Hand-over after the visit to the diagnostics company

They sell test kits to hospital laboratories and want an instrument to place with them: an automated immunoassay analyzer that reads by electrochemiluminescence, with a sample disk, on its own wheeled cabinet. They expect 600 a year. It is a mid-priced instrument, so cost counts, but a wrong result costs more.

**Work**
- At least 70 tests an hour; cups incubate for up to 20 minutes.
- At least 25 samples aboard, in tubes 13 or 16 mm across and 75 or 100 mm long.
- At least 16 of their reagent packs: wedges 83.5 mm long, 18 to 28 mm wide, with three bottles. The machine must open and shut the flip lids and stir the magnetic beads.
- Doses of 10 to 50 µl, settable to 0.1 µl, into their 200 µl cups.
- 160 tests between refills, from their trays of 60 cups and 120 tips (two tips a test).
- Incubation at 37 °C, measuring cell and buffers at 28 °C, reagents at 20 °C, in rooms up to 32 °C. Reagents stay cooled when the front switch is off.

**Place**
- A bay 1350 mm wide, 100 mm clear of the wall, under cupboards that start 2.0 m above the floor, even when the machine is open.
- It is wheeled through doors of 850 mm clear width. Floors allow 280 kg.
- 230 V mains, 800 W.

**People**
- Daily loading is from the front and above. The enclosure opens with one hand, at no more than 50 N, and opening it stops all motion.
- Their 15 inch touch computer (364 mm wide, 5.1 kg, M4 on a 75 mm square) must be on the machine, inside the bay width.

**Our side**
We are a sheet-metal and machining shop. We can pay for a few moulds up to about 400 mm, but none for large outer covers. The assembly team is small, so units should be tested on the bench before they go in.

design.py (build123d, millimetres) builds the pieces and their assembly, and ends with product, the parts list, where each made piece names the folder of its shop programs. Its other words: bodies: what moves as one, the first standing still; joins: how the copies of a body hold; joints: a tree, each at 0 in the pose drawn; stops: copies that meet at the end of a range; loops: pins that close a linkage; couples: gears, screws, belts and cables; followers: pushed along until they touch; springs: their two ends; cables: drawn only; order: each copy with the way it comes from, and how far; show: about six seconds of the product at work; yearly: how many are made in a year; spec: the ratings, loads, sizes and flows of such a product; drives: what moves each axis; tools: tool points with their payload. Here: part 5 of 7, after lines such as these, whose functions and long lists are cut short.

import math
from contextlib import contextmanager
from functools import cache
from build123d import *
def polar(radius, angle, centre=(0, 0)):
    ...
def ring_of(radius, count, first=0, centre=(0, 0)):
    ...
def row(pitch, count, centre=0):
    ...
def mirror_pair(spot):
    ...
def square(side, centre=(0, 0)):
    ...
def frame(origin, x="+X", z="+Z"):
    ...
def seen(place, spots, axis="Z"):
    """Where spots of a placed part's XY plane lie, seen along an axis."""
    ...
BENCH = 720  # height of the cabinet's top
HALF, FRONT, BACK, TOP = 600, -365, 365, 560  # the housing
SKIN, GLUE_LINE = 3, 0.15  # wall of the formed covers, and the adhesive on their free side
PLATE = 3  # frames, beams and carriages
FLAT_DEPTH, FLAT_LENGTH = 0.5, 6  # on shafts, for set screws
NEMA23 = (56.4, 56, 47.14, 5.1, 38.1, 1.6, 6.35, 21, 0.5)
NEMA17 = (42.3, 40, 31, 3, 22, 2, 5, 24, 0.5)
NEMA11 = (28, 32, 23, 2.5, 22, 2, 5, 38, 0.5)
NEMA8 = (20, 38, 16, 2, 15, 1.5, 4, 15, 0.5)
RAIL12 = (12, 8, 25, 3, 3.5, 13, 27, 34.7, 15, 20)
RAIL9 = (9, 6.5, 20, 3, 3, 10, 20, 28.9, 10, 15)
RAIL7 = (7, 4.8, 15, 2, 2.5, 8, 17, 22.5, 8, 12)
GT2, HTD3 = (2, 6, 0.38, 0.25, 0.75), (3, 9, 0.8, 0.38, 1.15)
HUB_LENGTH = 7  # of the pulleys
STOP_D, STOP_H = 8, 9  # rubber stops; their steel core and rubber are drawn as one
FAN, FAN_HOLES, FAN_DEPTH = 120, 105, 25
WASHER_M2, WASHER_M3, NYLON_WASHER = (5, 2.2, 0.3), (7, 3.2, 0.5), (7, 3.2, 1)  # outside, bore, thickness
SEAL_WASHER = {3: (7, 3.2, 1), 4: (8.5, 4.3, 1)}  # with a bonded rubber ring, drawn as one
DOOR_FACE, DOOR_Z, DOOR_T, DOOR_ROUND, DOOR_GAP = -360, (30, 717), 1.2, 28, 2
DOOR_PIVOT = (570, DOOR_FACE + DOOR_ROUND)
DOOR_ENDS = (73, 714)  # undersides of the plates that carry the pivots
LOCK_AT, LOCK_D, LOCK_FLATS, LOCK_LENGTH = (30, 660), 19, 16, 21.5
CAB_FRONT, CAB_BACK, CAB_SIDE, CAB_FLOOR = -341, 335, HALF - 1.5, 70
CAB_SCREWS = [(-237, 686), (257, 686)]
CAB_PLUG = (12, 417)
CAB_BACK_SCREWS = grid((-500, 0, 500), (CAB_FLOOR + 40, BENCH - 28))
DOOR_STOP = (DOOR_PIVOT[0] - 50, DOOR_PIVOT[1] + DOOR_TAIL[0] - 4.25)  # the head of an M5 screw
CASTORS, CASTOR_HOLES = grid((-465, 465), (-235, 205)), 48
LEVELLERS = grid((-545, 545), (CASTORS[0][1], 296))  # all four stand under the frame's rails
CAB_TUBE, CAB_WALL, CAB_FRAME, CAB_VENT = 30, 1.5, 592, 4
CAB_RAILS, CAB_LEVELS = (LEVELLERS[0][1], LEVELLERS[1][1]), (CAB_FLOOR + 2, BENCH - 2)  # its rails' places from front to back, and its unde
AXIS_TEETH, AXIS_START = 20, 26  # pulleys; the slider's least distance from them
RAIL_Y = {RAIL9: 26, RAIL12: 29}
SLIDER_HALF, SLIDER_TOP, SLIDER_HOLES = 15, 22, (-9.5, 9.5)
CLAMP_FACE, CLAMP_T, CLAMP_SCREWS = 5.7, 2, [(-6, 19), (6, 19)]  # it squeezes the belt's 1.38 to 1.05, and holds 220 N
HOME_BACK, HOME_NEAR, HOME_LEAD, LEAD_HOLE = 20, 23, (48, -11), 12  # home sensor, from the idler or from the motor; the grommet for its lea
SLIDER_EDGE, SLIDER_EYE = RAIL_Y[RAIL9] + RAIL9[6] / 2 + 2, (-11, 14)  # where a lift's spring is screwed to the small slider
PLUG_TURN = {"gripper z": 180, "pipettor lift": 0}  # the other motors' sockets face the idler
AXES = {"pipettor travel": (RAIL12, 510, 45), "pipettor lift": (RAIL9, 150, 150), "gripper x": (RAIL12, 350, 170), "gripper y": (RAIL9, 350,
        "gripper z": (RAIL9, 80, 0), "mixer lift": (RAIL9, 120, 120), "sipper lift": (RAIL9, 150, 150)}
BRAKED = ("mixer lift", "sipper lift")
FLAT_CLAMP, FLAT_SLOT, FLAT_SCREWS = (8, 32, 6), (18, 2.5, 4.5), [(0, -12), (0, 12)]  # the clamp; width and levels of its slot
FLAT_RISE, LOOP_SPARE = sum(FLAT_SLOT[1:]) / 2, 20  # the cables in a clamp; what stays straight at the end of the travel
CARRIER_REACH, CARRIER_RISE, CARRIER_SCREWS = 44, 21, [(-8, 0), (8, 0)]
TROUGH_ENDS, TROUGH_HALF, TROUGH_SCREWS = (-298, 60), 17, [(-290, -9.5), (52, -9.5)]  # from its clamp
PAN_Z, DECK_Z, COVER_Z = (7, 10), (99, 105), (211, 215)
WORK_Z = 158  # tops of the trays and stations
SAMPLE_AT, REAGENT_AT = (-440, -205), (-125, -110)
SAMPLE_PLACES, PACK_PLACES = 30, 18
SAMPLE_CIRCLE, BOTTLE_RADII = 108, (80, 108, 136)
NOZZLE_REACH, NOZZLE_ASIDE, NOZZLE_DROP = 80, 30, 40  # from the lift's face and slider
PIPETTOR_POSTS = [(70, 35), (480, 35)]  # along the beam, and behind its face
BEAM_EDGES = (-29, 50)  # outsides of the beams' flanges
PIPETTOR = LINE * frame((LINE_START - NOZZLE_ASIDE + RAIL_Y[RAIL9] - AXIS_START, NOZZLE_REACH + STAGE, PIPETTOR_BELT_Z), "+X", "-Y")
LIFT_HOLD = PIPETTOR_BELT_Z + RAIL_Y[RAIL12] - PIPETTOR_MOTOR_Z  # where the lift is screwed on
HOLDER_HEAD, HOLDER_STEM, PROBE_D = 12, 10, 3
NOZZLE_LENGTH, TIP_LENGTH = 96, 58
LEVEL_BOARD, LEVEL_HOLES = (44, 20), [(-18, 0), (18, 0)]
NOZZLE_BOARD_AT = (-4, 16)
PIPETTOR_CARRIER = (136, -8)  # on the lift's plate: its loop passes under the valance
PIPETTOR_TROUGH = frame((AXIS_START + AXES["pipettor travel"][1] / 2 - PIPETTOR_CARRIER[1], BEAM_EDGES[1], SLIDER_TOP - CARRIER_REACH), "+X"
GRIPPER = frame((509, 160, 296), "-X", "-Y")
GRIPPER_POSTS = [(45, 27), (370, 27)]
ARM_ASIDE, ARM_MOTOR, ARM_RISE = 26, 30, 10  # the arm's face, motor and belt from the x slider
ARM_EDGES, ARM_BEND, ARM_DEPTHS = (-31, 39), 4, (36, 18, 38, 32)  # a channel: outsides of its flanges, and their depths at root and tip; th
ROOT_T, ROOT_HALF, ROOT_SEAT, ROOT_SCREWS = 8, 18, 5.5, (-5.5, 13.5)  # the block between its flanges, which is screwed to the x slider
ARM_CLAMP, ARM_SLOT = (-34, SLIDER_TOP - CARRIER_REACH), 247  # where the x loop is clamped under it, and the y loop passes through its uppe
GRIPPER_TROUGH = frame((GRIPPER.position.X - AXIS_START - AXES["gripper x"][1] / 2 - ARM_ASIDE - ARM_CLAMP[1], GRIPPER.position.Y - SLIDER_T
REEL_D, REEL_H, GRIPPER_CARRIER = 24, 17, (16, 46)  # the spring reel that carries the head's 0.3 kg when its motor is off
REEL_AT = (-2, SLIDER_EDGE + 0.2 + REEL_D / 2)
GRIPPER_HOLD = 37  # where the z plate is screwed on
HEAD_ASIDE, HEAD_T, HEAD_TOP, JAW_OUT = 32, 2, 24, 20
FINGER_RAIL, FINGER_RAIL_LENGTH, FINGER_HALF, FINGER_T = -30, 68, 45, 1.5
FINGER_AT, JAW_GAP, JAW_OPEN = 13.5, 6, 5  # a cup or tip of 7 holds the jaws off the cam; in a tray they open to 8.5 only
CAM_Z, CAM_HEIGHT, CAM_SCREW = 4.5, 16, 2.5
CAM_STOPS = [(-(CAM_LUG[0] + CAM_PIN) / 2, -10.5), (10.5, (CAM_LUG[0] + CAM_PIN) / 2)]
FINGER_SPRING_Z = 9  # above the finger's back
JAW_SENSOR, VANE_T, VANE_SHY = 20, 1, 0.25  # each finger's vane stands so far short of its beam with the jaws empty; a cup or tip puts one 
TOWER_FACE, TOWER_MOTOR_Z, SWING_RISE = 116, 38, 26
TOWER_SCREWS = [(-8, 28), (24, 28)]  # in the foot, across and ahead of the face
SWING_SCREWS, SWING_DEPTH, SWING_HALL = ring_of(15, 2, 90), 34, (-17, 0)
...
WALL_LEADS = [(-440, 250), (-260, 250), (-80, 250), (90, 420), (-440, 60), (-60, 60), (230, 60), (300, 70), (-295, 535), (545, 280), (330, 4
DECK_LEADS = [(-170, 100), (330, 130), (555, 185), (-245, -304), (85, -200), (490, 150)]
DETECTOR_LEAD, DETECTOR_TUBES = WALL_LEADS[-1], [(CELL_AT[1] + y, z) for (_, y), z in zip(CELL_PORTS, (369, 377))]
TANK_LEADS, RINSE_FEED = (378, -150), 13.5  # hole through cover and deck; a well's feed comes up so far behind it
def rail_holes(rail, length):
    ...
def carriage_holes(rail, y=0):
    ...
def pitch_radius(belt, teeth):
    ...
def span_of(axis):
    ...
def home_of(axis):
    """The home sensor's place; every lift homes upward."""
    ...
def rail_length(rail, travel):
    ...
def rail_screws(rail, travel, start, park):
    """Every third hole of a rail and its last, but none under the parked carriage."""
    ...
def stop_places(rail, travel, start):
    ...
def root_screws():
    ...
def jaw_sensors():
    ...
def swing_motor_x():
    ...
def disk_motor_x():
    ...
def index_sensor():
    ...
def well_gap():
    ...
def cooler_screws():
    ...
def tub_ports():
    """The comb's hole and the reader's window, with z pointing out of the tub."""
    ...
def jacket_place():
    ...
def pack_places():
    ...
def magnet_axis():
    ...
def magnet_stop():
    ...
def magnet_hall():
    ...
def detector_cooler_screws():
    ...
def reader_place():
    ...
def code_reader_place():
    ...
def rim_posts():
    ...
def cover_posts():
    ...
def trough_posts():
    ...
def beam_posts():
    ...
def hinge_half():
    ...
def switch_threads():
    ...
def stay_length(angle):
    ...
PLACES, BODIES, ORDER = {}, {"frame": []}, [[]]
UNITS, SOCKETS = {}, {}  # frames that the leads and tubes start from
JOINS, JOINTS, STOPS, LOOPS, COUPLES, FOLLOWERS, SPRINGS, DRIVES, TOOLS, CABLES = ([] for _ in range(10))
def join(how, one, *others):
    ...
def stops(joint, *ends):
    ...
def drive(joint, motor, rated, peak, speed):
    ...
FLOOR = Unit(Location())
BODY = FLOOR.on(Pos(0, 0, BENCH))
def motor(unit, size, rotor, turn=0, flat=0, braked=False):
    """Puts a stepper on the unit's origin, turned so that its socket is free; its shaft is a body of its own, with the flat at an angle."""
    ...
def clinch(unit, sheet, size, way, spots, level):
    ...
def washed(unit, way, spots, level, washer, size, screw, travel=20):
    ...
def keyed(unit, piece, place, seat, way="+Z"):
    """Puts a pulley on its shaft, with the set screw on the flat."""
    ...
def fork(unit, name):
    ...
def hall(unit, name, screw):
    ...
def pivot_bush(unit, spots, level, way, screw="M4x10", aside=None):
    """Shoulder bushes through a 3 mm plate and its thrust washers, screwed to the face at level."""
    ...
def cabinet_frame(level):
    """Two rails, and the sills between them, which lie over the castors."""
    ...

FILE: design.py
def fit_cabinet():
    floor, rear = FLOOR.put("Cabinet floor"), CAB_BACK - DOOR_T - 2
    clinch(FLOOR, floor, 5, "+Z", [spot for castor in CASTORS for spot in square(CASTOR_HOLES, castor)], CAB_FLOOR + 2)
    clinch(FLOOR, floor, 5, "-Z", mirror_pair(DOOR_STOP), CAB_FLOOR)
    clinch(FLOOR, floor, 4, "-Z", mirror_pair(DOOR_PIVOT), CAB_FLOOR)
    clinch(FLOOR, floor, 4, "-Y", CAB_BACK_SCREWS[::2], rear)
    low, high = CAB_LEVELS[0] + CAB_TUBE / 2, CAB_LEVELS[1] - CAB_TUBE / 2
    join("weld", floor, *cabinet_frame(low))
    posts = FLOOR.step([FLOOR.copy("Cabinet post", Pos(x, y, (low + high) / 2)) for y in CAB_RAILS for x in row(2 * CAB_FRAME - CAB_TUBE, 2)])
    beam_ = FLOOR.put("Cabinet beam", Pos(0, CAB_RAILS[0], high - CAB_TUBE))
    join("weld", beam_, cabinet_frame(high)[0], *posts[:2])
    for k in range(4):
        join("weld", f"Cabinet rail-{k + 1}", *posts[2 * (k % 2):][:2])
    for x, way in ((CAB_SIDE, "+X"), (-HALF, "-X")):
        join("weld", FLOOR.put("Cabinet side", Pos(x, 0, 0), way), floor)  # spot welds
    with FLOOR.group("cabinet top", travel=60):
        top = FLOOR.put("Cabinet top")
        clinch(FLOOR, top, 4, "-Y", CAB_BACK_SCREWS[1::2], rear)
        for x, way in ((CAB_SIDE - 2, "-X"), (2 - CAB_SIDE, "+X")):
            clinch(FLOOR, top, 5, way, CAB_SCREWS, x)
    for side, x, way in (("Cabinet side-1", HALF, "+X"), ("Cabinet side-2", -HALF, "-X")):
        FLOOR.many("Button screw M5x6", way, CAB_SCREWS, x)
        join("press", side, *FLOOR.many("Side plug", way, [CAB_PLUG], x))  # it snaps in by ribs that aren't drawn
    join("crimp", floor, *FLOOR.many("Rivet nut", "-Z", LEVELLERS, CAB_FLOOR))
    FLOOR.step([FLOOR.copy("Levelling foot", Pos(*spot)) for spot in LEVELLERS], "-Z")
    for spot in CASTORS:
        FLOOR.step([FLOOR.copy("Castor fork", Pos(*spot)), FLOOR.copy("Castor wheel", Pos(*spot))], "-Z")  # its swivel and axle are drawn fixed
        FLOOR.many("Button screw M5x8", "-Z", square(CASTOR_HOLES, spot), CAB_FLOOR - 3, 10)
    for name, sign in (("right", 1), ("left", -1)):
        pivot = (sign * DOOR_PIVOT[0], DOOR_PIVOT[1])
        door = FLOOR.joint(f"{name} door", "hinge", (*pivot, 400), (0, 0, sign), (0, 90), after={f"{name} lock": 90}, holds_by="hand")
        lock = door.on(frame((sign * LOCK_AT[0], DOOR_FACE, LOCK_AT[1]), "+X", "-Y"))
        plug = lock.joint(f"{name} lock", "hinge", (0, 0, 0), (0, 0, -sign), (0, 90))
        turning = JOINTS[-1]
        with door.group(f"{name} door", "-Y", 100):
            leaf = door.put(f"{name.title()} door")
            ends = door.step([door.copy("Door end", Pos(*pivot, z + PLATE * (sign < 0)) * Rot(0, 90 - 90 * sign, 0)) for z in DOOR_ENDS], "+Y")
            join("weld", leaf, *ends)
            turning["holds_by"] = lock.step([lock.copy("Lock barrel"), plug.copy("Lock plug")])
            lock.many("Lock nut", "-Z", [(0, 0)], -DOOR_T)
        for z, away in ((CAB_FLOOR + 2, 70), (BENCH - 3, -70)):
            FLOOR.put("Thrust washer", Pos(*pivot, z), [(-sign * 34, 8, 0), (0, 0, away)])
        pivot_bush(FLOOR, [pivot], CAB_FLOOR + 2, "+Z", aside=(-sign * 100, 0, 0))
        pivot_bush(FLOOR, [pivot], BENCH - 2, "-Z", "M4x8", (-sign * 100, 0, 0))
        plug.many("Lock cam", "-Z", [(0, 0)], -LOCK_LENGTH, aside=(0, -60, 0))
        PLACES["Lock cam"][-1] *= Rot(0, 0, 180)
        plug.many("Button screw M5x8", "-Z", [(0, 0)], -LOCK_LENGTH - 2, aside=(0, -60, 0))
        stop = FLOOR.many("Cap screw M5x6", "+Z", [(sign * DOOR_STOP[0], DOOR_STOP[1])], CAB_FLOOR + 2, 70)[0]
        stops(f"{name} door", (0, leaf, floor), (90, ends[0], stop))
    FLOOR.put("Cabinet back", way="+Y")
    FLOOR.many("Button screw M4x6", "+Y", CAB_BACK_SCREWS, CAB_BACK)


def rail_and_stops(unit, name, rail, travel, start, park, y):
    """Gives the frame on the carriage, at its foot in line with the motor."""
    length = rail_length(rail, travel)
    moving = unit.joint(name, "slide", (start + park, y, rail[5]), "+X", (-park, travel - park)).on(Pos(start + park, 0, 0))
    _, block_ = unit.step([unit.copy(f"Rail {length}", Pos(start + travel / 2, y, 0)), moving.copy(f"Carriage {length}", Pos(0, y, 0))], travel=30)
    unit.many(f"Cap screw M3x{8 if rail == RAIL12 else 6}", "+Z", [(x, y) for x in rail_screws(rail, travel, start, park)], rail[4])
    ends = [(x, y) for x in stop_places(rail, travel, start)]
    stops(name, *[(at, block_, stop) for at, stop in zip((-park, travel - park), unit.many("Rubber stop", "+Z", ends, 0))])
    unit.many("Button screw M3x12", "+Z", ends, STOP_H)
    return moving


def belt_axis(unit, name, plate, rated, speed):
    """Fits out a plate that is in place; gives the frame on top of its slider."""
    rail, travel, park = AXES[name]
    span, y, radius = span_of(name), RAIL_Y[rail], pitch_radius(GT2, AXIS_TEETH)
    if name not in PLUG_TURN:
        join("snap", f"{plate}-1", *unit.many("Small grommet", "+Z", [HOME_LEAD], 0))
    *pair, rotor = motor(unit.on(Pos(0, 0, -PLATE)), 42, f"{name} motor", PLUG_TURN.get(name, 90), braked=name in BRAKED)
    rotor = rotor.on(Pos(0, 0, PLATE))
    unit.many("Button screw M3x6", "+Z", square(NEMA17[2]), 0)
    driver = keyed(rotor, "Pulley 20", Pos(0, 0, 1), NEMA17[6] / 2 - NEMA17[8])
    moving = rail_and_stops(unit, name, rail, travel, AXIS_START, park, y)
    fork(unit.on(Pos(home_of(name), 0, 0)), name)
    unit.put("Idler pin", Pos(span, 0, 0), travel=30)
    idler = unit.joint(f"{name} idler", "hinge", (span, 0, 12), "+Z").put("Idler", Pos(span, 0, 1), travel=30)
    unit.many("Button screw M3x20", "+Z", [(span, 0)], 17.2)
    belt = unit.put(f"Belt {2 * (span + AXIS_TEETH)}", Pos(0, 0, 1), None, in_place="wound")
    moving.put(f"Slider {rail[0]}", travel=30)
    moving.many("Cap screw M3x8", "+Z", carriage_holes(rail, y), rail[5] + 5)
    moving.put("Belt clamp", travel=30)
    moving.many("Button screw M3x6", "-Y", CLAMP_SCREWS, CLAMP_FACE - CLAMP_T, 10)
    CABLES.append({"d": 0.4, "finish": "black rubber", "through": [[name, moving.point(-10, radius, 12.5), unit.way("-X")], [rotor.body, rotor.point(0, radius, 12.5), unit.way("-X")]]})
    COUPLES.append({"follows": rotor.body, "drive": name, "ratio": -360 / (GT2[0] * AXIS_TEETH), "cable": True})
    COUPLES.append({"follows": f"{name} idler", "drive": rotor.body, "between": [idler, driver], "belt": belt})
    drive(name, pair, rated, 50, speed)
    UNITS[name] = unit
    return moving.on(Pos(0, y, SLIDER_TOP))


def on_slider(slider_top, piece, place, thickness=PLATE):
    slider_top.put(piece, place)
    slider_top.many("Button screw M4x10", "+Z", [(x, 0) for x in SLIDER_HOLES], thickness, 16)
    return slider_top.on(place)


def cable_clamp(unit, name):
    """The cables pass along the unit's x."""
    UNITS[name] = unit.on(Pos(0, 0, FLAT_RISE))
    unit.put("Cable clamp", travel=12)
    unit.many("Button screw M3x8", "+Z", FLAT_SCREWS, FLAT_CLAMP[2], 12)


def cable_carrier(plate, spot, up, name):
    back = plate.on(frame((*spot, -PLATE), (0, up, 0), "-Z"))
    back.put("Cable carrier", way="+Y")
    back.many("Button screw M3x5", "+Z", CARRIER_SCREWS, 2, 10)
    cable_clamp(back.on(frame((0, CARRIER_RISE, CARRIER_REACH), "+X", "+Y")), name)


def cable_trough(unit, screw, name):
    unit.put("Cable trough", travel=12)
    unit.many(f"Button screw {screw}", "+Z", TROUGH_SCREWS, 2, 12)
    cable_clamp(unit.on(Pos(0, 0, 2)), name)


def level_board(unit):
    unit.many("Board spacer", "+Z", LEVEL_HOLES, 0, 12)
    unit.put("Level board", Pos(0, 0, BOARD_LIFT), travel=12)
    unit.many("Button screw M3x6", "+Z", LEVEL_HOLES, BOARD_LIFT + BOARD_T, 12)


def probe_holder(unit):
    holder = unit.put("Probe holder", travel=20)
    unit.many("Holder nut", "-Z", [(0, 0)], -PLATE)
    unit.many("Tube fitting", "+Z", [(0, 0)], HOLDER_HEAD, 10)
    return holder


def fit_pipettor():
    base = BODY.on(PIPETTOR)
    with BODY.group("pipettor", travel=400):
        base.put("Pipettor beam")
        lift = on_slider(belt_axis(base, "pipettor travel", "Pipettor beam", 30, 400), "Pipettor lift plate", frame((0, -LIFT_HOLD, PLATE), "+Y"))
        arm = on_slider(belt_axis(lift, "pipettor lift", "Pipettor lift plate", 30, 200), "Nozzle arm", Rot(0, 0, -90))
        level_board(arm.on(frame((NOZZLE_BOARD_AT[0], -NOZZLE_DROP, NOZZLE_BOARD_AT[1] + 2), "+X", "+Y")))
        head = UNITS["nozzle"] = arm.on(frame((NOZZLE_ASIDE, -NOZZLE_DROP, NOZZLE_REACH - SLIDER_TOP), "+X", "+Y"))
        holder = probe_holder(head)
        nozzle = head.put("Nozzle", Pos(0, 0, -HOLDER_STEM), "-Z")
        join("press", nozzle, holder, head.put("Pipette tip", Pos(0, 0, 8 - NOZZLE_LENGTH), "-Z"))  # the lift pushes the taper into the tip with 10 N
    base.many("Cap screw M5x12", "+Y", [(x, -back) for x, back in PIPETTOR_POSTS], BEAM_EDGES[0] + PLATE, 20)
    cable_trough(base.on(PIPETTOR_TROUGH), "M4x5", "pipettor trough")
    cable_carrier(lift, PIPETTOR_CARRIER, 1, "pipettor carrier")
    TOOLS.append({"on": nozzle, "at": head.point(0, 0, 8 - NOZZLE_LENGTH - TIP_LENGTH), "payload_kg": 0.005})


def fit_fingers(head):
    cam = head.on(frame((0, HEAD_TOP, JAW_OUT), "+X", "-Y"))
    rail = head.on(Pos(0, FINGER_RAIL, HEAD_T))
    sides = [rail.joint(f"{name} finger", "slide", (sign * FINGER_AT, 0, RAIL7[5]), (sign, 0, 0), (0, JAW_OPEN / 2)).on(Rot(0, 0, 90 - 90 * sign) * Pos(FINGER_AT, 0, 0))
             for name, sign in (("front", 1), ("rear", -1))]
    rail.step([rail.copy("Finger rail"), *[side.copy("Finger carriage") for side in sides]], travel=20)
    rail.many("Cap screw M2x5", "+Z", [(x, 0) for x in rail_holes(RAIL7, FINGER_RAIL_LENGTH)[::4]], RAIL7[4])
    *pair, rotor = motor(cam, 20, "fingers", flat=90)
    JOINTS[-1]["range"] = [0, 90]
    cam.many("Cap screw M2x5", "+Z", square(NEMA8[2]), HEAD_T, 8)
    pins = cam.many("Cam stop", "+Z", CAM_STOPS, 0, 10)
    join("press", "Gripper head-1", *pins)
    lobe = rotor.put("Finger cam", Pos(0, 0, CAM_Z), travel=14)
    stops("fingers", (0, lobe, pins[0]), (90, lobe, pins[1]))
    rotor.many("Set screw M3x4", "+Y", [(0, CAM_Z + CAM_SCREW)], NEMA8[6] / 2 - NEMA8[8] + 4, 8)
    for side, place, up in zip(sides, jaw_sensors(), (1, -1)):
        fork(head.on(place), side.body)
        finger, back = side.put("Finger", Pos(0, 0, RAIL7[5]), travel=30), RAIL7[5] + FINGER_T
        side.put("Finger vane", Pos(0, 0, back + VANE_T * (up < 0)) * Rot(90 - 90 * up, 0, 0), [(0, -7 * up, 0), (0, 0, 1), (30, 0, 0)])
        side.many("Cap screw M2x5", "+Z", carriage_holes(RAIL7)[up > 0::2], back + VANE_T)
        side.many("Cap screw M2x4", "+Z", carriage_holes(RAIL7)[up < 0::2], back)
        FOLLOWERS.append({"joint": side.body, "between": [finger, lobe], "toward": -1})
    height, end = RAIL7[5] + FINGER_SPRING_Z, FINGER_AT - 1.5
    spring = sides[1].put("Finger spring", frame((-1.5, 0, height), "+Y", "-X"), "+X", 50)
    for side, follower in zip(sides, FOLLOWERS[-2:]):
        join("press", follower["between"][0], side.put("Spring post", Pos(0, 0, RAIL7[5]), travel=20))
    SPRINGS.append({"copy": spring, "from": [sides[1].body, rail.point(-end, 0, height)], "to": [sides[0].body, rail.point(end, 0, height)]})
    drive("fingers", pair, 0.025, 0.04, 450)
    TOOLS.append({"on": finger, "at": head.point(0, FINGER_RAIL - FINGER_HALF, JAW_OUT), "payload_kg": 0.005})
    UNITS["fingers"] = cam


def fit_gripper_arm(slider_top):
    slider_top.put("Gripper arm root")
    slider_top.many("Button screw M4x12", "+Z", [(x, 0) for x in SLIDER_HOLES], ROOT_SEAT, 16)
    arm = slider_top.on(frame((ARM_ASIDE, -ARM_RISE, ARM_MOTOR), "+Z", "+X"))
    arm.put("Gripper arm", way="+X")
    for way, level in zip(("-Y", "+Y"), ARM_EDGES):
        arm.many("Button screw M4x10", way, root_screws(), level, 16)
    cable_clamp(arm.on(frame((ARM_CLAMP[0], ARM_EDGES[0], ARM_CLAMP[1]), "+Z", "-Y")), "x clamp")
    cable_clamp(arm.on(frame((ARM_SLOT - 26, ARM_EDGES[1] - PLATE, ARM_CLAMP[1]), "+X", "-Y")), "y clamp")
    return arm


def fit_lift_spring(plate, slider_top):
    plate.many("Lift spring", "+Z", [REEL_AT], 0)
    washed(plate, "+Z", [REEL_AT], REEL_H, "Washer M3", WASHER_M3, "Button screw M3x20")
    slide = slider_top.on(Pos(0, -RAIL_Y[RAIL9], -SLIDER_TOP))
    slide.many("Button screw M3x5", "+Y", [SLIDER_EYE], SLIDER_EDGE, 10)
    ends = ((plate, REEL_AT[0]), (slide, SLIDER_EYE[0] - 3))  # the reel's steel cord
    CABLES.append({"d": 0.3, "finish": "stainless steel", "through": [[unit.body, unit.point(x, SLIDER_EDGE + 0.2, SLIDER_EYE[1]), unit.way("+X")] for unit, x in ends]})


def fit_gripper():
    base = BODY.on(GRIPPER)
    cable_trough(BODY.on(GRIPPER_TROUGH), "M4x10", "gripper trough")
    with BODY.group("gripper", [(0, 0, 120), (-20, 0, 0), (0, 0, 300)]):
        base.put("Gripper beam")
        arm = fit_gripper_arm(belt_axis(base, "gripper x", "Gripper beam", 30, 400))
        lift = on_slider(belt_axis(arm, "gripper y", "Gripper arm", 30, 400), "Gripper lift plate", frame((0, GRIPPER_HOLD, PLATE), "-Y"))
        top = belt_axis(lift, "gripper z", "Gripper lift plate", 30, 200)
        fit_lift_spring(lift, top)
        cable_carrier(lift, GRIPPER_CARRIER, -1, "gripper carrier")
        fit_fingers(on_slider(top, "Gripper head", frame((0, -HEAD_ASIDE, 0), "+Y"), HEAD_T))
    base.many("Cap screw M5x12", "-Y", [(x, -back) for x, back in GRIPPER_POSTS], BEAM_EDGES[1] - PLATE, 20)


def tower_screws(place):
    return seen(place, [(TOWER_FACE - ahead, across - RAIL_Y[RAIL9]) for across, ahead in TOWER_SCREWS])


def fit_tower(name, place, park, limits):
    """Lift and swing; gives the frame on the post, at the arm's underside, with x along the arm."""
    base = BODY.on(place)
    plate = base.on(frame((TOWER_FACE, -RAIL_Y[RAIL9], TOWER_MOTOR_Z), "+Z", "-X"))
    tower_, turn = f"{name.title()} tower", park - place.orientation.Z
    with BODY.group(name):
        plate.put(tower_)
        top = belt_axis(plate, f"{name} lift", tower_, 30, 150)
        bracket = on_slider(top, "Swing bracket", frame((SWING_RISE, 0, TOWER_FACE - SLIDER_TOP), "-Z", "+X"))
        if name == "sipper":
            join("snap", f"Swing bracket-{len(PLACES['Swing bracket'])}", *bracket.many("Small grommet", "+Z", [(SWING_LEAD, 0)], 0))
        housing = bracket.put("Swing housing", way="-Z", travel=20)
        bracket.many("Button screw M3x6", "-Z", SWING_SCREWS, -PLATE - 3)
        hall(bracket.on(Pos(*SWING_HALL) * Rot(0, 0, 90)), f"{name} swing", "M3x5")
        swing = bracket.joint(f"{name} swing", "hinge", (0, 0, 0), "+Z", limits)
        rings = [[bracket.copy("Bearing 688 outer", Pos(0, 0, z)), swing.copy("Bearing 688 inner", Pos(0, 0, z))] for z in (-5, -SWING_DEPTH)]
        bracket.step(rings[0], "+Z", 20)
        swing.put("Shim ring", travel=10)
        flats = swing.on(Rot(0, 0, turn + 180))
        wheel = flats.put("Pulley 80", Pos(0, 0, 1))
        join("glue", wheel, swing.put("Flag magnet", Pos(*SWING_HALL, HUB_LENGTH - 1), "-X", 20))  # over its switch when parked
        pillar = flats.put("Swing post")  # pressed in against a tube anvil, which reaches the upper inner ring through the empty lower seat
        bracket.step(rings[1], "-Z", 20)  # pressed on by both rings at once, with the post's top and the bracket backed
        flats.many("Set screw M3x5", "+X", [(0, 1 + HUB_LENGTH / 2)], 9 - FLAT_DEPTH, 8)
        swing.put("E-clip 6", Pos(0, 0, -SWING_DEPTH - 0.7), "-X", 15)
        join("press", housing, *[outer for outer, _ in rings])
        join("press", pillar, *[inner for _, inner in rings])  # the seats are k5, and drawn at their nominal size
        seat = UNITS[f"{name} swing"] = bracket.on(Pos(swing_motor_x(), 0, -PLATE))
        *pair, rotor = motor(seat, 42, f"{name} swing motor", -90)
        seat.many("Button screw M3x6", "+Z", square(NEMA17[2]), PLATE)
        driver = keyed(rotor, "Pulley 20", Pos(0, 0, PLATE + 1), NEMA17[6] / 2 - NEMA17[8])
        belt = bracket.put("Swing belt", Pos(0, 0, 1), None, in_place="wound")
    BODY.many("Button screw M4x6", "-Z", tower_screws(place), PAN_Z[0], 10)
    COUPLES.append({"follows": rotor.body, "drive": swing.body, "between": [driver, wheel], "belt": belt})
    drive(swing.body, pair, 0.6, 1.2, 120)
    return swing.on(Pos(0, 0, POST_TOP - ARM_T) * Rot(0, 0, turn))


def fit_mixer_arm(arm):
    head = UNITS["paddle"] = arm.on(Pos(MIXER_REACH, 0, ARM_T))
    spin = head.joint("mixer spin", "hinge", (0, 0, 0), "+Z")
    with arm.group("mixer arm", travel=140):
        arm.put("Mixer arm")
        pair = head.step([head.copy("Mixer motor"), spin.copy("Mixer motor shaft")])
        head.many("Cap screw M2x5", "-Z", MIXER_SCREWS, -PLATE)
        coupling = spin.put("Paddle coupling", Pos(0, 0, -15.5), "-Z")
        shaft = spin.put("Paddle shaft", Pos(0, 0, -9.5 - PADDLE_SHAFT), "-Z")
        paddle = spin.put("Paddle", Pos(0, 0, -9.5 - PADDLE_SHAFT), "-Z")
    arm.many("Set screw M4x6", "-X", [(0, ARM_T / 2)], FLAT_DEPTH - 11, 10)
    join("glue", coupling, pair[1], shaft)
    join("press", paddle, shaft)
    drive("mixer spin", pair, 0.002, 0.006, 9000)
    TOOLS.append({"on": paddle, "at": head.point(0, 0, -9.5 - PADDLE_SHAFT), "payload_kg": 0.002})


def fit_sipper_arm(arm):
    head = UNITS["probe"] = arm.on(Pos(SIPPER_REACH, 0, ARM_T))
    with arm.group("sipper arm", travel=100):
        arm.put("Sipper arm")
        level_board(arm.on(Pos(SIPPER_REACH / 2, 0, ARM_T)))
        holder = probe_holder(head)
        probe = head.put("Sipper probe", Pos(0, 0, 2 - PROBE_LENGTH), "-Z")
    arm.many("Set screw M4x6", "-X", [(0, ARM_T / 2)], FLAT_DEPTH - 11, 10)
    join("press", probe, holder)
    TOOLS.append({"on": probe, "at": head.point(0, 0, 2 - PROBE_LENGTH), "payload_kg": 0.002})


def screw_axis(unit, name, piece, travel, units, rated, speed):
    """Gives the frame on the nut bracket's face, on the plunger's line."""
    unit.put(piece)
    moving = rail_and_stops(unit, name, RAIL9, travel, SCREW_START, 0, 0)
    hall(unit.on(Pos(*SCREW_HALL)), name, "M3x6")
    with moving.group(f"{name} nut bracket", travel=50):
        join("glue", moving.put("Nut bracket"), moving.put("Flag magnet", Pos(0, SCREW_HALL[1], RAIL9[5] - 2), "-Z"))
    moving.many("Button screw M3x5", "+Z", carriage_holes(RAIL9), RAIL9[5] + 2)
    seat = UNITS[name] = unit.on(frame((-PLATE, 0, SCREW_Z), "-Y", "+X"))
    screw = seat.joint(f"{name} motor", "hinge", (0, 0, 0), "+Z")
    SOCKETS[screw.body] = seat.on(frame((0, -NEMA17[0] / 2 - 2.5, 3.5 - NEMA17[1]), "+X", "-Y"))
    parts = unit.step([seat.copy(units[0]), screw.copy(units[1]), moving.copy(units[2], frame((NUT_FACE - 2, 0, SCREW_Z), "+Y", "+X"))], "-X", travel + SCREW_SPARE + 10)
    seat.many("Button screw M3x6", "+Z", square(NEMA17[2]), PLATE, 10)
    moving.many("Button screw M3x5", "+X", NUT_SCREWS, NUT_FACE, 14)
    COUPLES.append({"follows": screw.body, "drive": name, "ratio": -360 / SCREW_LEAD, "between": parts[1:], "unit": True})
    drive(name, parts, rated, 1.5 * rated, speed)
    return moving.on(Pos(NUT_FACE, PLUNGER_Y, SCREW_Z))


def fit_syringe(name, piece, place):
    unit = BODY.on(place)
    with unit.group(name, [(0, 0, 10), (400, 0, 0)]):
        face = screw_axis(unit, name, "Syringe frame", SYRINGE_TRAVEL, ("Screw motor", "Lead screw", "Lead nut"), 80, 20)
        end = UNITS[f"{name} barrel"] = unit.on(frame((SCREW_SPAN + PLATE, PLUNGER_Y, SCREW_Z), "+Y", "+X"))
        foot = face.on(frame((0, 0, 0), "+Y", "+X"))
        if piece == "Plunger":
            foot.put(piece, travel=80)
        else:
            with foot.group("sample plunger", travel=80):
                join("press", foot.put("Plunger foot"), foot.put(piece, Pos(0, 0, PLUNGER_FOOT[1] - PLUNGER_FOOT[2])))
        end.put(f"{piece} guide", travel=20)
        end.put(f"{piece} seal", Pos(0, 0, GUIDE[1]), travel=20)
        end.put("Syringe barrel", travel=20)
        washed(end, "+Z", BARREL_SCREWS, BARREL_FLANGE[1], "Washer M3", WASHER_M3, "Button screw M3x12")
        washed(face, "-X", [(0, 0)], -2, "Washer M3", WASHER_M3, "Button screw M3x8", 10)
        end.many("Tube fitting", "+Y", [(0, BARREL_INLET)], BARREL_D / 2, 10)
        end.many("Tube fitting", "+Z", [(0, 0)], BARREL_LENGTH, 10)
    unit.many("Button screw M4x6", "+Z", SCREW_FIXINGS, 0, 10)


def fit_cap_opener():
    unit = BODY.on(CAP_OPENER)
    with unit.group("cap opener", [(-25, 0, 0), (0, 0, 200)]):
        face = screw_axis(unit, "cap opener", "Cap opener frame", HOOK_TRAVEL, ("Opener motor", "Opener screw", "Opener nut"), 80, 30)
        face.put("Cap hook", way="+X")
        washed(face, "-X", [(0, z) for z in HOOK_SCREWS], -2, "Washer M3", WASHER_M3, "Button screw M3x5", 10)
    unit.many("Button screw M4x10", "+Z", OPENER_FIXINGS, 0, 10)


def fit_disk_drive(name):
    base = BODY.on(DISK_DRIVES[name])
    disk = base.joint(name, "hinge", (0, 0, SEAT_Z), "+Z")
    low, under = BRIDGE_TOP - PLATE, frame((0, 0, BRIDGE_TOP - PLATE - 1), "+X", "-Z")
    join("press", "Base pan-1", *base.many("Bridge dowel", "+Z", BRIDGE_DOWELS, PAN_Z[0], 110))
    with base.group(f"{name} drive"):
        base.put("Drive bridge")
        housing = base.put("Bearing housing")
        base.many("Button screw M4x8", "+Z", HOUSING_SCREWS, BRIDGE_TOP + 5)
        rings = [base.step([base.copy("Bearing 6001 outer", Pos(0, 0, z)), disk.copy("Bearing 6001 inner", Pos(0, 0, z))], way) for z, way in ((HOUSING_TOP - 8, "+Z"), (low, "-Z"))]
        with disk.group(f"{name} spindle", travel=80):
            spindle = disk.put("Disk spindle")
            join("press", spindle, disk.put("Drive pin", Pos(*DRIVE_PIN, HUB_Z - 8)))
            disk.put("Index disc", Pos(0, 0, INDEX_Z), "-Z", 80)
            disk.many("Button screw M3x6", "-Z", INDEX_SCREWS, INDEX_Z)
        join("press", housing, *[outer for outer, _ in rings])
        join("press", spindle, *[inner for _, inner in rings])  # the seats are k5, and drawn at their nominal size
        with base.group(f"{name} sensor", "-X", 60):
            base.put("Sensor bracket")
            fork(base.on(index_sensor()), name)
        base.many("Button screw M3x5", "+Z", INDEX_FIXINGS, BRIDGE_TOP + 2)
        seat = UNITS[name] = base.on(frame((disk_motor_x(), 0, BRIDGE_TOP), "+X", "-Z"))
        *pair, rotor = motor(seat, 56, f"{name} motor", 90)
        seat.many("Cap screw M4x8", "-Z", square(NEMA23[2]), -5, 70)
        disk.put("Spindle shim", Pos(0, 0, low - 1), "-Z")
        wheel = keyed(disk.on(under), "Pulley 96", Rot(0, 0, 90), 6 - FLAT_DEPTH)
        driver = keyed(rotor, "Pulley 16", Pos(0, 0, PLATE + 1), NEMA23[6] / 2 - NEMA23[8])
        belt = base.put("Disk belt", under, None, in_place="wound")
    base.many("Button screw M4x6", "+Z", BRIDGE_SCREWS, PAN_Z[1] + PLATE)
    COUPLES.append({"follows": rotor.body, "drive": name, "between": [driver, wheel], "belt": belt})
    drive(name, pair, 2, 3.6, 90)
    return disk


def fit_hub(disk):
    with disk.group(f"{disk.body} hub", travel=120):
        join("press", disk.put("Disk hub"), disk.put("Disk pin", Pos(*DISK_PIN, SEAT_Z - HUB_T)))
    disk.many("Cap screw M3x12", "+Z", HUB_SCREWS, HUB_SEAT)


def fit_sample_well(disk):
    unit = BODY.on(Pos(*SAMPLE_AT) * Rot(0, 0, READER_ANGLE))
    unit.many("Well spacer", "+Z", WELL_SCREWS, DECK_Z[1])
    with unit.group("sample well", travel=120):
        floor, wall = unit.put("Well floor"), unit.put("Sample well", Pos(0, 0, WELL_Z[1]))
        pane = unit.put("Well window", Pos(well_gap()[0], 0, WELL_Z[1]), "+X")
        join("glue", floor, wall, pane, unit.put("Well collar", Pos(0, 0, WELL_Z[1])))  # solvent-welded, and tight
        join("glue", wall, pane)
    unit.many("Button screw M4x12", "+Z", WELL_SCREWS, WELL_Z[1])
    fit_hub(disk)


def fit_sample_disk(disk):
    base = disk.put("Sample base", Pos(0, 0, SEAT_Z), travel=120)
    with disk.group("sample carrier", travel=120):
        join("glue", disk.put("Sample disk"), disk.put("Tube spring", Pos(0, 0, SAMPLE_TOP - MOULDED), "-Z", 90))
    disk.put("Thumb screw", Pos(0, 0, SEAT_Z + 2 + MOULDED), travel=100)
    tubes = ring_of(SAMPLE_CIRCLE + SOCKET_D / 2 - 6.5, SAMPLE_PLACES)[11:17]
    join("rests", base, *disk.many("Sample tube", "+Z", tubes, SEAT_Z + 2, 110))

def fit_reagent_tub(disk):
    unit = BODY.on(Pos(*REAGENT_AT))
    unit.many("Insulating spacer", "+Z", TUB_SCREWS, DECK_Z[1])
    with unit.group("reagent tub"):
        tub = unit.put("Reagent tub")
        join("glue", tub, unit.put("Spill collar", Pos(0, 0, TUB_Z[0]), travel=120), unit.put("Tub ring", Pos(0, 0, TUB_Z[1])),
             unit.on(tub_ports()[1]).put("Tub window", travel=20), unit.put("Tub jacket", jacket_place(), "-Z", 110))
        join("glue", tub, *unit.step([unit.copy("Peltier cooler", Pos(*spot)) for spot in COOLERS], "-Z"))  # thermal adhesive
        join("glue", tub, unit.put("Tub thermistor", Pos(*TUB_SENSOR, TUB_Z[0] - TUB_T - 3), "-Z"))
        drain = unit.on(Pos(*DRAIN_AT, TUB_Z[0] - TUB_T))
        join("glue", tub, drain.put("Tub drain", way="-Z"), unit.put("Tub pad", way="-Z"))
        drain.many("Hose tail", "-Z", [(0, 0)], -DRAIN_H)
        unit.step([unit.copy("Heat sink", Pos(*spot)) for spot in COOLERS], "-Z")
        washed(unit, "+Z", cooler_screws(), TUB_Z[0], "Sealing washer M3", SEAL_WASHER[3], "Button screw M3x12")
    washed(unit, "+Z", TUB_SCREWS, TUB_Z[0], "Sealing washer M4", SEAL_WASHER[4], "Button screw M4x16")
    fit_hub(disk)
    rotor = disk.put("Reagent rotor", way=[(0, 0, 50), (0, 0, 60)])
    disk.put("Thumb screw", Pos(0, 0, SEAT_Z + ROTOR_HUB), travel=100)
    for number, place in enumerate(pack_places()):
        seat = disk.on(place * Pos(0, 0, SEAT_Z + MOULDED))
        pack, lids = seat.copy("Reagent pack"), [seat.on(Pos(r, 0, 0)) for r in BOTTLE_RADII]
        if number == 0:  # the pack at the opener; the others' lids are drawn fixed
            lids = [lid.joint(name, "hinge", (LID_HINGE[0], 0, LID_HINGE[1]), "-Y", (0, 90), holds_by=[f"Pack lid-{k + 1}", pack]) for k, (name, lid) in enumerate(zip(PACK_LIDS, lids))]
        seat.step([pack, *[lid.copy("Pack lid") for lid in lids]], travel=110)
        join("rests", rotor, pack)


def fit_reagent_lid():
    unit, under = BODY.on(Pos(*REAGENT_AT)), DISH_Z - 2 * SKIN
    knob = unit.joint("lid lock", "hinge", (0, 0, DISH_Z), "-Z", (0, 90))
    lock = JOINTS[-1]
    with unit.group("reagent lid"):
        lid = unit.put("Reagent lid")
        liner, plate = unit.put("Lid liner", Pos(0, 0, under + SKIN), "-Z"), unit.put("Lid plate", Pos(0, 0, under), "-Z")
        join("glue", lid, liner, plate, unit.put("Lid strip", Pos(0, 0, LID_TOP + GLUE_LINE)), unit.put("Lid collar", Pos(*LID_MIXER_HOLE, LID_TOP + GLUE_LINE)))
        pins = unit.many("Latch stop", "-Z", LATCH_STOPS, under + SKIN)
        join("glue", plate, liner, *pins)
        knob.put("Lid knob", Pos(0, 0, DISH_Z))
        washer = unit.many("Latch washer", "-Z", [(0, 0)], under)[0]
        latch = knob.put("Lid latch", Pos(0, 0, LATCH_Z), "-Z")
        knob.many("Button screw M3x8", "-Z", LATCH_SCREWS, LATCH_Z - 2)
    lock["holds_by"] = [latch, washer]
    stops("lid lock", (0, latch, pins[0]), (90, latch, pins[1]))
    join("rests", lid, "Left deck cover-1")


def fit_pipetting_station():
    unit = BODY.on(PIPETTING)
    join("press", "Deck-1", *unit.many("Station dowel", "+Z", PIPETTING_DOWELS, DECK_Z[0]))
    with unit.group("pipetting station", travel=100):
        station = unit.put("Pipetting station")
        unit.put("Tip stripper", way="-Y")
        unit.many("Button screw M3x8", "-Y", STRIPPER_SCREWS, PIPETTING_Y[0] - STRIPPER_T)
    unit.many("Cap screw M4x40", "+Z", PIPETTING_SCREWS, STATION_SEAT, 60)
    join("rests", station, *unit.many("Assay cup", "+Z", [(0, 0)], WORK_Z))


def fit_stations():
    seat = BODY.put("Tray seat", travel=120)
    BODY.many("Button screw M4x8", "+Z", SEAT_SCREWS, DECK_Z[1] + 2)
    for piece, kind in (("Cup tray", CUP_TRAY), ("Tip tray", TIP_TRAY)):
        join("rests", seat, *BODY.many(piece, "+Z", [(kind[0], y) for y in TRAY_ROWS], DECK_Z[1], 120))
    unit = BODY.on(Pos(*INCUBATOR_AT))
    unit.many("Insulating post", "+Z", INCUBATOR_SCREWS, DECK_Z[1])
    with unit.group("incubator"):
        incubator = unit.put("Incubator")
        join("glue", incubator, unit.put("Foil heater", Pos(0, 0, STATION_Z), "-Z"))
    unit.many("Cap screw M4x40", "+Z", INCUBATOR_SCREWS, STATION_SEAT, 60)
    join("rests", incubator, *unit.many("Assay cup", "+Z", WELLS[-5:], WORK_Z))
    unit = BODY.on(ASPIRATION)
    unit.many("Insulating post", "+Z", STATION_SCREWS, DECK_Z[1])
    station = unit.put("Cup station")
    unit.many("Cap screw M4x40", "+Z", STATION_SCREWS, STATION_SEAT, 60)
    join("rests", station, *unit.many("Assay cup", "+Z", [(0, 0)], WORK_Z))
    join("glue", "Deck-1", BODY.put("Waste chute", Pos(*CHUTE_AT, DECK_Z[0])))
    BODY.many("Insulating spacer", "+Z", BLOCK_SCREWS, DECK_Z[1])
    with BODY.group("bottle block"):
        cooler = BODY.on(Pos(*BLOCK_COOLER))
        join("glue", BODY.put("Bottle block"), BODY.put("Foil heater", Pos(*BLOCK_HEATER, BLOCK_Z[0]) * Rot(0, 0, 90), "-Z"), cooler.put("Block cooler", way="-Z"))
        cooler.put("Heat sink", way="-Z")
        cooler.many("Cap screw M3x45", "+Z", COOLER_SCREWS, BLOCK_Z[2], 60)
    BODY.many("Cap screw M4x40", "+Z", BLOCK_SCREWS, STATION_SEAT, 60)
    reader = UNITS["reader"] = BODY.on(reader_place())
    reader.put("Barcode reader")
    reader.many("Button screw M4x8", "+Z", READER_SCREWS, 3)
    reader = BODY.on(code_reader_place())
    reader.many("Insulating spacer", "+Z", READER_SCREWS, 0)
    reader = UNITS["code reader"] = reader.on(Pos(0, 0, SPACER_H))
    reader.put("Barcode reader")
    reader.many("Button screw M4x16", "+Z", READER_SCREWS, 3)


def fit_liquids():
    join("rests", "Bottle block-1", *BODY.many("System bottle", "+Z", BOTTLES, BLOCK_Z[1], 130))
    for piece, cap, span in (("Water tank", "Tank cap", WATER_TANK), ("Waste tank", "Waste cap", WASTE_TANK)):
        unit = UNITS[piece] = BODY.on(Pos(sum(span) / 2, sum(TANK_Y) / 2, PAN_Z[1]))
        with unit.group(piece.lower(), travel=240):
            vessel = unit.put(piece)
            unit.put(cap, Pos(0, 0, TANK_TOP - PAN_Z[1] + NECK_H + CAP_LINER), [(0, 0, 3 * NECK_PITCH), (0, 0, 210)], lead=NECK_PITCH, at=unit.point(0, 0, 0))
        join("rests", vessel, "Base pan-1")


def fit_waste():
    x, y, z = SHAKER_AT
    middle = sum(DRAWER_X) / 2
    BODY.many("Thrust washer", "+Z", SHAKER_GUIDES, PAN_Z[1])
    shaker = BODY.joint("shaker plate", "slide", (middle, y, DRAWER_Z[0]), "+Y", (-SHAKER_THROW, SHAKER_THROW))
    plate = shaker.put("Shaker plate")
    magnets = shaker.many("Drawer magnet", "+Y", DRAWER_MAGNETS, DRAWER_Y[1])
    join("glue", plate, *magnets)
    pivot_bush(BODY, SHAKER_GUIDES, PAN_Z[1], "+Z")
    seat = UNITS["waste shaker"] = BODY.on(frame((x + PLATE, y, z), "+Y", "-X"))
    crank = seat.joint("waste shaker", "hinge", (0, 0, 0), "+Z").on(Rot(0, 0, 90))
    with BODY.group("shaker drive"):
        BODY.put("Shaker bracket")
        pair = seat.step([seat.copy("Gear motor"), crank.copy("Gear motor shaft")], "-Z")
        seat.many("Button screw M3x6", "+Z", GEAR_MOTOR_SCREWS, PLATE)
        crank.put("Eccentric", Pos(0, 0, 7))
        crank.many("Set screw M3x5", "+X", [(0, 13)], 7.5)
    BODY.many("Button screw M4x6", "+Z", SHAKER_SCREWS, PAN_Z[1] + PLATE)
    LOOPS.append({"between": [shaker.body, crank.body], "type": "slot", "along": [0, 0, 1], "at": crank.point(-SHAKER_THROW, 0, 23), "axis": [1, 0, 0]})
    drive("waste shaker", pair, 0.1, 0.3, 2160)  # 6 Hz: 0.7 g, at which tips and cups slide and the heap levels
    with BODY.group("waste bay", travel=60):
        bay = BODY.put("Waste bay")
        for x, way in ((FLAP_X[0] - 3, "-X"), (FLAP_X[1] + 3, "+X")):
            clinch(BODY, bay, 4, way, [FLAP_PIVOT], x)
    BODY.many("Button screw M4x6", "+Z", BAY_SCREWS, PAN_Z[1] + 2)
    for k, (side, spot) in enumerate(zip(("left", "right"), CATCHES)):
        catch = BODY.on(Pos(*spot, BAY_TOP - 2))
        plunger = catch.joint(f"{side} catch", "slide", (0, 0, -8.5), "-Y", CATCH_STROKE)
        parts = catch.step([catch.copy("Flap catch"), plunger.copy("Catch plunger")], "-Y")
        FOLLOWERS.append({"joint": plunger.body, "between": [parts[1], f"Flap strike-{k + 1}"], "toward": 1})
        catch.many("Button screw M3x5", "-Z", CATCH_SCREWS, -3)
    drawer = shaker.joint("waste drawer", "slide", (middle, y, DRAWER_Z[0]), "-Y", (0, 420), comes_out=True, after={"flap": 90}, holds_by=[magnets[0], "Waste drawer-1"])
    with drawer.group("waste drawer", "-Y", 460):
        tray_ = drawer.put("Waste drawer")
        join("weld", tray_, drawer.put("Drawer handle", Pos(middle, DRAWER_Y[0], HANDLE_Z), "-Y"))
        box = drawer.put("Waste box", Pos(middle, sum(DRAWER_Y) / 2, DRAWER_Z[0] + 1), travel=100)
        join("rests", box, tray_)
        with drawer.group("waste box lid", travel=60):
            lid = drawer.put("Waste box lid", Pos(middle, sum(DRAWER_Y) / 2, BOX_TOP))
            join("glue", lid, *drawer.many("Drawer magnet", "-Z", [BOX_FLAG], BOX_TOP))  # it shows that the box is in place
        join("glue", box, lid)
    stops("waste drawer", (0, tray_, plate))
    flap = BODY.joint("flap", "hinge", (middle, *FLAP_PIVOT), "+X", (-FLAP_PUSH, 90), holds_by=["Flap strike-1", "Catch plunger-1"])
    with flap.group("flap", "-Y"):
        face = flap.put("Flap")
        ribs = [flap.put("Flap rib", Pos(x, 0, 0), way) for x, way in ((FLAP_X[0], "-X"), (FLAP_X[1] - 6, "+X"))]
        skirt = flap.put("Flap skirt", way="-Y")
        join("glue", face, *ribs, *flap.step([flap.copy("Flap strike", Pos(x, FLAP_FACE + SKIN, BAY_TOP - 12)) for x, _ in CATCHES], "+Y"))
        join("glue", skirt, *ribs)
    for x, way in ((FLAP_X[0] - 1, "+X"), (FLAP_X[1] + 1, "-X")):  # the heads are the flap's pivots and stops
        BODY.many("Cap screw M4x5", way, [FLAP_PIVOT], x, 14)
        stop = BODY.many("Cap screw M3x5", way, [(FLAP_PIVOT[0], FLAP_PIVOT[1] + FLAP_STOP)], x, 14)[0]
    stops("flap", (-FLAP_PUSH, ribs[1], stop), (90, ribs[1], stop))


def fit_flow_cell(cell):
    base = cell.put("Cell base")
    join("glue", base, cell.put("Working electrode", Pos(0, 0, CELL_TOP)))
    cell.put("Cell shim", Pos(0, 0, CELL_TOP))
    cell.put("Cell spacer", Pos(0, 0, CELL_TOP))
    with cell.group("cell window"):
        window = cell.put("Cell window", Pos(0, 0, CELL_TOP + CELL_GAP))
        join("glue", window, *cell.many("Counter electrode", "-Z", [(0, -4), (0, 4)], CELL_TOP + CELL_GAP))
    cell.put("Cell ring", Pos(0, 0, CELL_TOP + CELL_GAP + CELL_WINDOW))
    washed(cell, "-Z", CELL_SCREWS, CELL_SEAT, "Washer M2", WASHER_M2, "Cap screw M2x16")
    probe = UNITS["cell sensor"] = cell.on(Rot(0, 0, CELL_SENSOR[0]) * frame((CELL_SENSOR[2], 0, CELL_STEP + CELL_SENSOR[1]), "+Y", "+X"))
    join("glue", cell.put("Cell holder", Pos(0, 0, CELL_STEP)), probe.put("Detector thermistor", travel=12))  # thermal adhesive
    washed(cell, "-Z", CELL_FIXINGS, 0, "Washer M3", WASHER_M3, "Cap screw M3x16")
    cell.many("Reference electrode", "-Z", CELL_PORTS[:1], 0)  # in the outlet: the beads come in by the rear port, and are held before they reach it
    cell.many("Tube fitting", "-Z", CELL_PORTS[1:], 0)


def fit_detector():
    back, cell = BODY.on(DETECTOR), BODY.on(Pos(*CELL_AT, CELL_Z))
    seat, depth = back.on(Pos(*magnet_axis())), DETECTOR_Y[1] - DETECTOR_Y[0]
    cooler = back.on(Pos(*DETECTOR_COOLER, TUB_T - TUB_Z[0]))
    UNITS.update({"cell": cell, "magnet": seat})
    back.many("Detector spacer", "+Z", DETECTOR_FIXINGS, DETECTOR_Y[1] - WALL_Y[0])
    with BODY.group("detector", [(0, -40, 0), (0, 0, 260)]):
        box = back.put("Detector box")
        join("snap", box, *back.many("Detector grommet", "-Z", [DETECTOR_LEAD], 0))
        join("glue", box, cooler.put("Peltier cooler", way="-Z"))  # thermal adhesive
        cooler.put("Heat sink", way="-Z")
        washed(back, "+Z", detector_cooler_screws(), PLATE, "Nylon washer", NYLON_WASHER, "Button screw M3x12")
        *pair, rotor = motor(seat, 28, "magnet", flat=180)
        JOINTS[-1]["range"] = [-MAGNET_SWING, 0]
        seat.many("Cap screw M2.5x6", "+Z", square(NEMA11[2]), PLATE, 10)
        back.many("Hall spacer", "+Z", seen(magnet_hall(), [(8, 0)]), PLATE)
        hall(back.on(magnet_hall()), "magnet", "M3x8")
        stop = back.many("Magnet stop", "+Z", [magnet_stop()], PLATE)[0]
        with cell.group("flow cell", "-Y", 70):
            fit_flow_cell(cell)
        cell.put("Photomultiplier", Pos(0, 0, CELL_STEP + PMT_SEAT))
        cell.put("Photomultiplier pad", Pos(0, 0, CELL_STEP + PMT_SEAT + PMT_LENGTH + (PMT_PAD[1] - PMT_PAD[0]) / 2))
        cell.put("Photomultiplier sleeve", Pos(0, 0, DETECTOR_Z[1] - CELL_Z), travel=110)
        cell.many("Cap screw M3x16", "+Z", SLEEVE_SCREWS, DETECTOR_Z[1] - CELL_Z + 3)
        join("glue", "Photomultiplier sleeve-1", cell.put("Sleeve jacket", Pos(0, 0, DETECTOR_Z[1] - CELL_Z + 3), travel=100))
        arm = rotor.on(Pos(0, 0, DETECTOR_Y[1] - CELL_AT[1]))
        with arm.group("magnet arm", "+Z", 50, turn={"at": arm.point(0, 0, 0), "axis": arm.way("+Z"), "angle": -MAGNET_SWING}):
            lever = arm.put("Magnet arm")
            join("glue", lever, *arm.many("Capture magnet", "+Y", [(MAGNET_REACH, 0)], MAGNET_RISE), *arm.many("Flag magnet", "-Z", [(MAGNET_FLAG, 0)], -4))
        arm.many("Set screw M3x5", "-X", [(0, 0)], NEMA11[8] - NEMA11[6] / 2 - 5, 10)
    drive("magnet", pair, 0.05, 0.1, 90)
    stops("magnet", (0, lever, stop))
    back.many("Button screw M4x10", "+Z", DETECTOR_FIXINGS, PLATE, 75)
    board = UNITS["amplifier"] = back.on(Pos(*AMP_AT, PLATE))
    mount_board(board, "Amplifier board", AMP_HOLES)
    with back.group("detector cover", travel=20):
        join("glue", BODY.put("Detector cover"), back.put("Detector seal", Pos(0, 0, depth - DETECTOR_SEAL[0]), "-Z"))
    back.many("Button screw M4x8", "+Z", DETECTOR_SCREWS, depth + 1.5)


def both_sides(piece, spots, level):
    for sign, way in ((1, "+X"), (-1, "-X")):
        BODY.many(piece, way, spots, sign * level)


def fit_deck():
    BODY.many("Deck post", "+Z", DECK_POSTS, PAN_Z[1], 100)
    BODY.many("Button screw M5x12", "-Z", DECK_POSTS, PAN_Z[0])
    with BODY.group("deck", travel=400):
        join("snap", BODY.put("Deck"), *BODY.many("Deck grommet", "+Z", [*DECK_LEADS, TANK_LEADS], DECK_Z[1]))
        BODY.many("Rinse well", "+Z", RINSE_WELLS, DECK_Z[1])
        BODY.many("Well nut", "-Z", RINSE_WELLS, DECK_Z[0])
        clip = UNITS["mixer clip"] = BODY.on(MIXER * frame((*MIXER_CLIPS[0], DECK_Z[0]), "+Y", "-Z"))
        clip.put("Lead clip")
        clip.many("Button screw M4x10", "+Z", [(0, 0)], CLIP[2])
        hall(BODY.on(BOX_SWITCH), "waste box", "M3x6")
        BODY.many("Hose tail", "-Z", RINSE_WELLS, DECK_Z[1] - RINSE_STEM)
        BODY.step([BODY.copy("Hose elbow", Pos(x, y + RINSE_FEED, DECK_Z[1] + RINSE_INLET) * Rot(0, 180, 0)) for x, y in RINSE_WELLS], "+Y", 10)
        for piece, spots, screw in (("Pipettor post", beam_posts()[:2], "M5x16"), ("Gripper post", beam_posts()[2:], "M5x16"), ("Cover post", trough_posts() + cover_posts(), "M4x16"),
                                    ("Rim post", rim_posts(), "M4x16"), ("Cap opener post", seen(CAP_OPENER, OPENER_FIXINGS), "M4x16")):
            BODY.many(piece, "+Z", spots, DECK_Z[1])
            BODY.many(f"Button screw {screw}", "-Z", spots, DECK_Z[0])
    BODY.many("Button screw M5x16", "+Z", DECK_POSTS, DECK_Z[1])


def stay_stud(unit, sign, spot):
    stud = unit.on(frame((sign * FRAME_X, *spot), "+Y", (-sign, 0, 0)))
    stud.put("Stay stud", travel=14)
    stud.many("Stud nut", "-Z", [(0, 0)], -PLATE, 10)
    return stud


def fit_rear_frame():
    with BODY.group("bulkhead", travel=600):
        join("snap", BODY.put("Bulkhead"), *BODY.many("Grommet", "+Y", WALL_LEADS, WALL_Y[1]))
        fit_boards()
    BODY.many("Button screw M5x6", "+Z", WALL_FOOT_SCREWS, PAN_Z[1] + PLATE)
    for name, sign, way, inward in (("Left", -1, "-X", "+X"), ("Right", 1, "+X", "-X")):
        with BODY.group(f"{name.lower()} frame", way, 100):
            BODY.put(f"{name} frame")
            BODY.many("Fan", inward, [VENT_AT], sign * FRAME_X)
            BODY.many("Button screw M4x30", inward, square(FAN_HOLES, VENT_AT), sign * (FRAME_X - FAN_DEPTH), 40)
            UNITS["stud", sign] = stay_stud(BODY, sign, STAY_LOW)
    both_sides("Button screw M5x6", PAN_SIDE_SCREWS + WALL_SIDE_SCREWS, FRAME_X + PLATE)


def fit_skirts():
    BODY.put("Switch bracket", way="-Y")
    BODY.many("Button screw M4x5", "+Z", SWITCH_SCREWS, PAN_Z[1] + 1.5)
    join("press", "Switch bracket-1", *BODY.many("Front switch", "-Y", [SWITCH_AT], PAN_FRONT, 40))  # it snaps in by springs that aren't drawn
    for name, way in (("left", (-1, -1, 0)), ("front", "-Y"), ("right", (1, -1, 0))):
        BODY.put(f"{name.title()} plinth", way=way, travel=120)
        BODY.many("Button screw M4x6", "-Z", PLINTH_SCREWS[name], PLINTH_Z[0])
    for name, sign, full in (("left", -1, 0.1), ("right", 1, 0)):  # the short band comes off its tool with a fuller flange
        BODY.put(f"{name.title()} band", Pos(0, 0, full), [(0, -50, 0), (sign * 100, -100, 0)])
        BODY.many("Button screw M4x8", "+Z", BAND_SCREWS[name], BAND_Z[0] + SKIN + full)


def fit_deck_covers():
    for piece, places in RIM_BRACKETS.items():
        with BODY.group(piece.lower(), travel=60):
            wall = BODY.put(piece)
            join("glue", wall, *[BODY.on(place).put("Rim bracket", way="+Y", travel=30) for place in places])
            if piece == "Rim":
                join("glue", wall, *BODY.step([BODY.copy("Hood rest", Pos(x, 0, 0)) for x in HOOD_RESTS]))
    BODY.many("Button screw M4x10", "+Z", rim_posts(), COVER_Z[0])
    for name, spots in COVER_POSTS.items():
        BODY.put(f"{name.title()} deck cover", travel=400)
        BODY.many("Button screw M4x10", "+Z", spots, COVER_Z[1])
    with BODY.group("hood switch", travel=60):
        BODY.put("Hood switch bracket")
        switch = BODY.on(frame((HOOD_SWITCH[0], SWITCH_BACK, HOOD_SWITCH[1]), "+X", "-Y"))
        switch.put("Hood switch")
        washed(switch, "-Z", switch_threads(), -2, "Washer M3", WASHER_M3, "Button screw M3x8")
    BODY.many("Button screw M4x12", "+Z", SWITCH_FIXINGS, COVER_Z[1] + 2)
    BODY.many("Insulating post", "+Z", [HOOD_CATCH], COVER_Z[1])
    BODY.many("Hood catch", "+Z", [HOOD_CATCH], CATCH_TOP - 7)
    BODY.many("Cap screw M4x40", "+Z", [HOOD_CATCH], CATCH_TOP - 4.5, 60)


def fit_hood():
    middle = sum(HINGE_ARMS) / 2
    BODY.step([BODY.copy("Hinge bracket", Pos(sign * middle, 0, 0)) for sign in (-1, 1)], [(0, -5, 0), (0, 0, 70)])
    BODY.many("Button screw M5x8", "-Y", [(sign * x, z) for x, z in HINGE_SCREWS for sign in (-1, 1)], WALL_Y[0] - HINGE_T)
    hood = BODY.joint("hood", "hinge", (0, *HOOD_PIVOT), "-X", (0, HOOD_OPEN), holds_by="load")
    tray_, up, down, aside = hood.on(TRAY), (0, *polar(1, 90 + DRAW_TILT)), (0, *polar(1, 270 + DRAW_TILT)), {}
    with BODY.group("valance", "-Y", 100):
        valance = BODY.put("Valance")
        for x, way in ((FRAME_X - 2, "-X"), (2 - FRAME_X, "+X")):
            clinch(BODY, valance, 4, way, VALANCE_SCREWS, x)
    both_sides("Button screw M4x8", VALANCE_SCREWS, FRAME_X + PLATE)
    for name, sign in (("right stay", 1), ("left stay", -1)):
        rod = BODY.on(frame((sign * STAY_X, *STAY_LOW), "+X", (0, STAY_HIGH[0] - STAY_LOW[0], STAY_HIGH[1] - STAY_LOW[1]))).joint(f"{name} rod", "hinge", (0, 0, 0), "+X")
        tube = rod.joint(f"{name} tube", "slide", (0, 0, 100), "+Z", (0, round(stay_length(HOOD_OPEN) - stay_length(0) + STAY_SPARE, 2)))
        pair = BODY.step([rod.copy("Gas spring rod"), tube.copy("Gas spring tube")], [(-sign * 12, 0, 0), (0, -40, 20), (0, 0, 340)])
        aside.update({part: [-sign * 12, 0, 0] for part in pair})  # the struts slide onto their studs once the hood is on
        LOOPS.append({"between": [tube.body, "hood"], "at": BODY.point(sign * STAY_X, *STAY_HIGH), "axis": [1, 0, 0]})
    with hood.group("hood", travel=400, aside=aside):
        shell = hood.put("Hood", Rot(DRAW_TILT, 0, 0))
        ledge = hood.put("Window ledge", way=down, travel=300)
        with hood.group("hood frame", down, 300):
            part = hood.put("Hood beam")
            arms = hood.step([hood.copy("Hinge arm", Pos(sign * x, 0, 0)) for x in HINGE_ARMS for sign in (-1, 1)], "-Z")
            join("weld", part, *arms, hood.put("Stay bracket", Pos(FRAME_X, 0, 0), "+X"), hood.put("Stay bracket", Pos(-FRAME_X - PLATE, 0, 0), "-X"), tray_.put("Screen stiffener"))
            studs = [stay_stud(hood, sign, STAY_HIGH) for sign in (1, -1)]
        window = hood.put("Window", way=up)
        join("glue", shell, part, ledge, hood.put("Hood grip", frame((0, FRONT - GLUE_LINE, HEM_Z), "+X", "-Y"), "-Y"), hood.put("Hood magnet", frame((HOOD_SWITCH[0], FRONT + SKIN, HOOD_SWITCH[1]), "+X", "+Y"), "+Y"))
        join("glue", shell, hood.put("Hood strike", Pos(HOOD_CATCH[0], 0, 0), "+Y"))
        join("glue", window, ledge, tray_.put("Screen tray"))
        join("glue", "Screen tray-1", tray_.put("Tray guard", Pos(0, 0, -TRAY_DEPTH)))
        tray_.put("Screen foot")
        tray_.many("Button screw M4x8", "+Z", TRAY_SCREWS, 2 - TRAY_DEPTH)
    for sign in (1, -1):
        pin = BODY.on(frame((sign * (middle - hinge_half()), *HOOD_PIVOT), "+Z", (sign, 0, 0)))
        pin.put("Hinge pin", way="-Z", travel=110)
        pin.put("E-clip 6", Pos(0, 0, 2 * hinge_half() + 0.2), "-X", 15)
    for stud in (*studs, UNITS["stud", 1], UNITS["stud", -1]):
        stud.put("E-clip 6", Pos(0, 0, FRAME_X - STAY_X + 3.2), "-X", 15)
    for sign, way in ((-1, "+X"), (1, "-X")):
        heads = [BODY.many("Cap screw M5x5", way, [HINGE_STOP], x + sign * (hinge_half() - HINGE_T), 12)[0] for x in (-middle, middle)]
    stops("hood", (0, shell, "Hood rest-1"), (HOOD_OPEN, arms[-1], heads[-1]))
    return hood


def fit_screen(hood):
    pivot = UNITS["hood"] = hood.on(SCREEN)
    screen = UNITS["screen"] = pivot.joint("screen tilt", "hinge", (0, 0, 0), "-X", (0, SCREEN_TILT), holds_by=["Friction washer-1", "Screen bracket-1"])
    half = FOOT_HALF - 2 - WASHER_T
    with screen.group("screen", "+Z", 150):
        computer, glass = screen.step([screen.copy("Touch computer"), screen.copy("Touch glass")])
        screen.put("Screen bracket", way="-Z")
        screen.many("Button screw M4x8", "-Z", VESA, SCREEN_BACK - 2)
        join("glue", computer, glass, screen.put("Stylus", frame((167, 8, SCREEN_FACE + 8), "+X", "+Y")))
    for sign, way, inward in ((1, "+X", "-X"), (-1, "-X", "+X")):
        pivot.step([pivot.copy("Friction washer", frame((sign * half, 0, 0), "+Y", way))], "-Z", 40)
        pivot.many("Cap screw M6x16", way, [(0, 0)], sign * FOOT_HALF)
        hood.on(TRAY).many("Button screw M4x5", way, [CHEEK_SCREW], sign * FOOT_HALF)
        for k in range(2):  # nested, they press with 1300 N: 9 N m of friction against the screen's 3; drawn flat
            pivot.many("Disc spring", inward, [(0, 0)], sign * (half - 2 - DISC_T * k), 14)
        pivot.many("Tilt nut", inward, [(0, 0)], sign * (half - 2 - 2 * DISC_T), 14)
        stop = screen.many("Cap screw M3x5", way, [(-TILT_STOP, 0)], sign * half)[0]
    stops("screen tilt", (0, stop, "Screen foot-1"), (SCREEN_TILT, stop, "Screen foot-1"))


def earthed(way, spots, level, screw):
    """A cover's screws; the washers bite through its paint, and earth it."""
    BODY.many("Lock washer", way, spots, level)
    BODY.many(f"Button screw {screw}", way, spots, level + (0.6 if way[0] == "+" else -0.6))
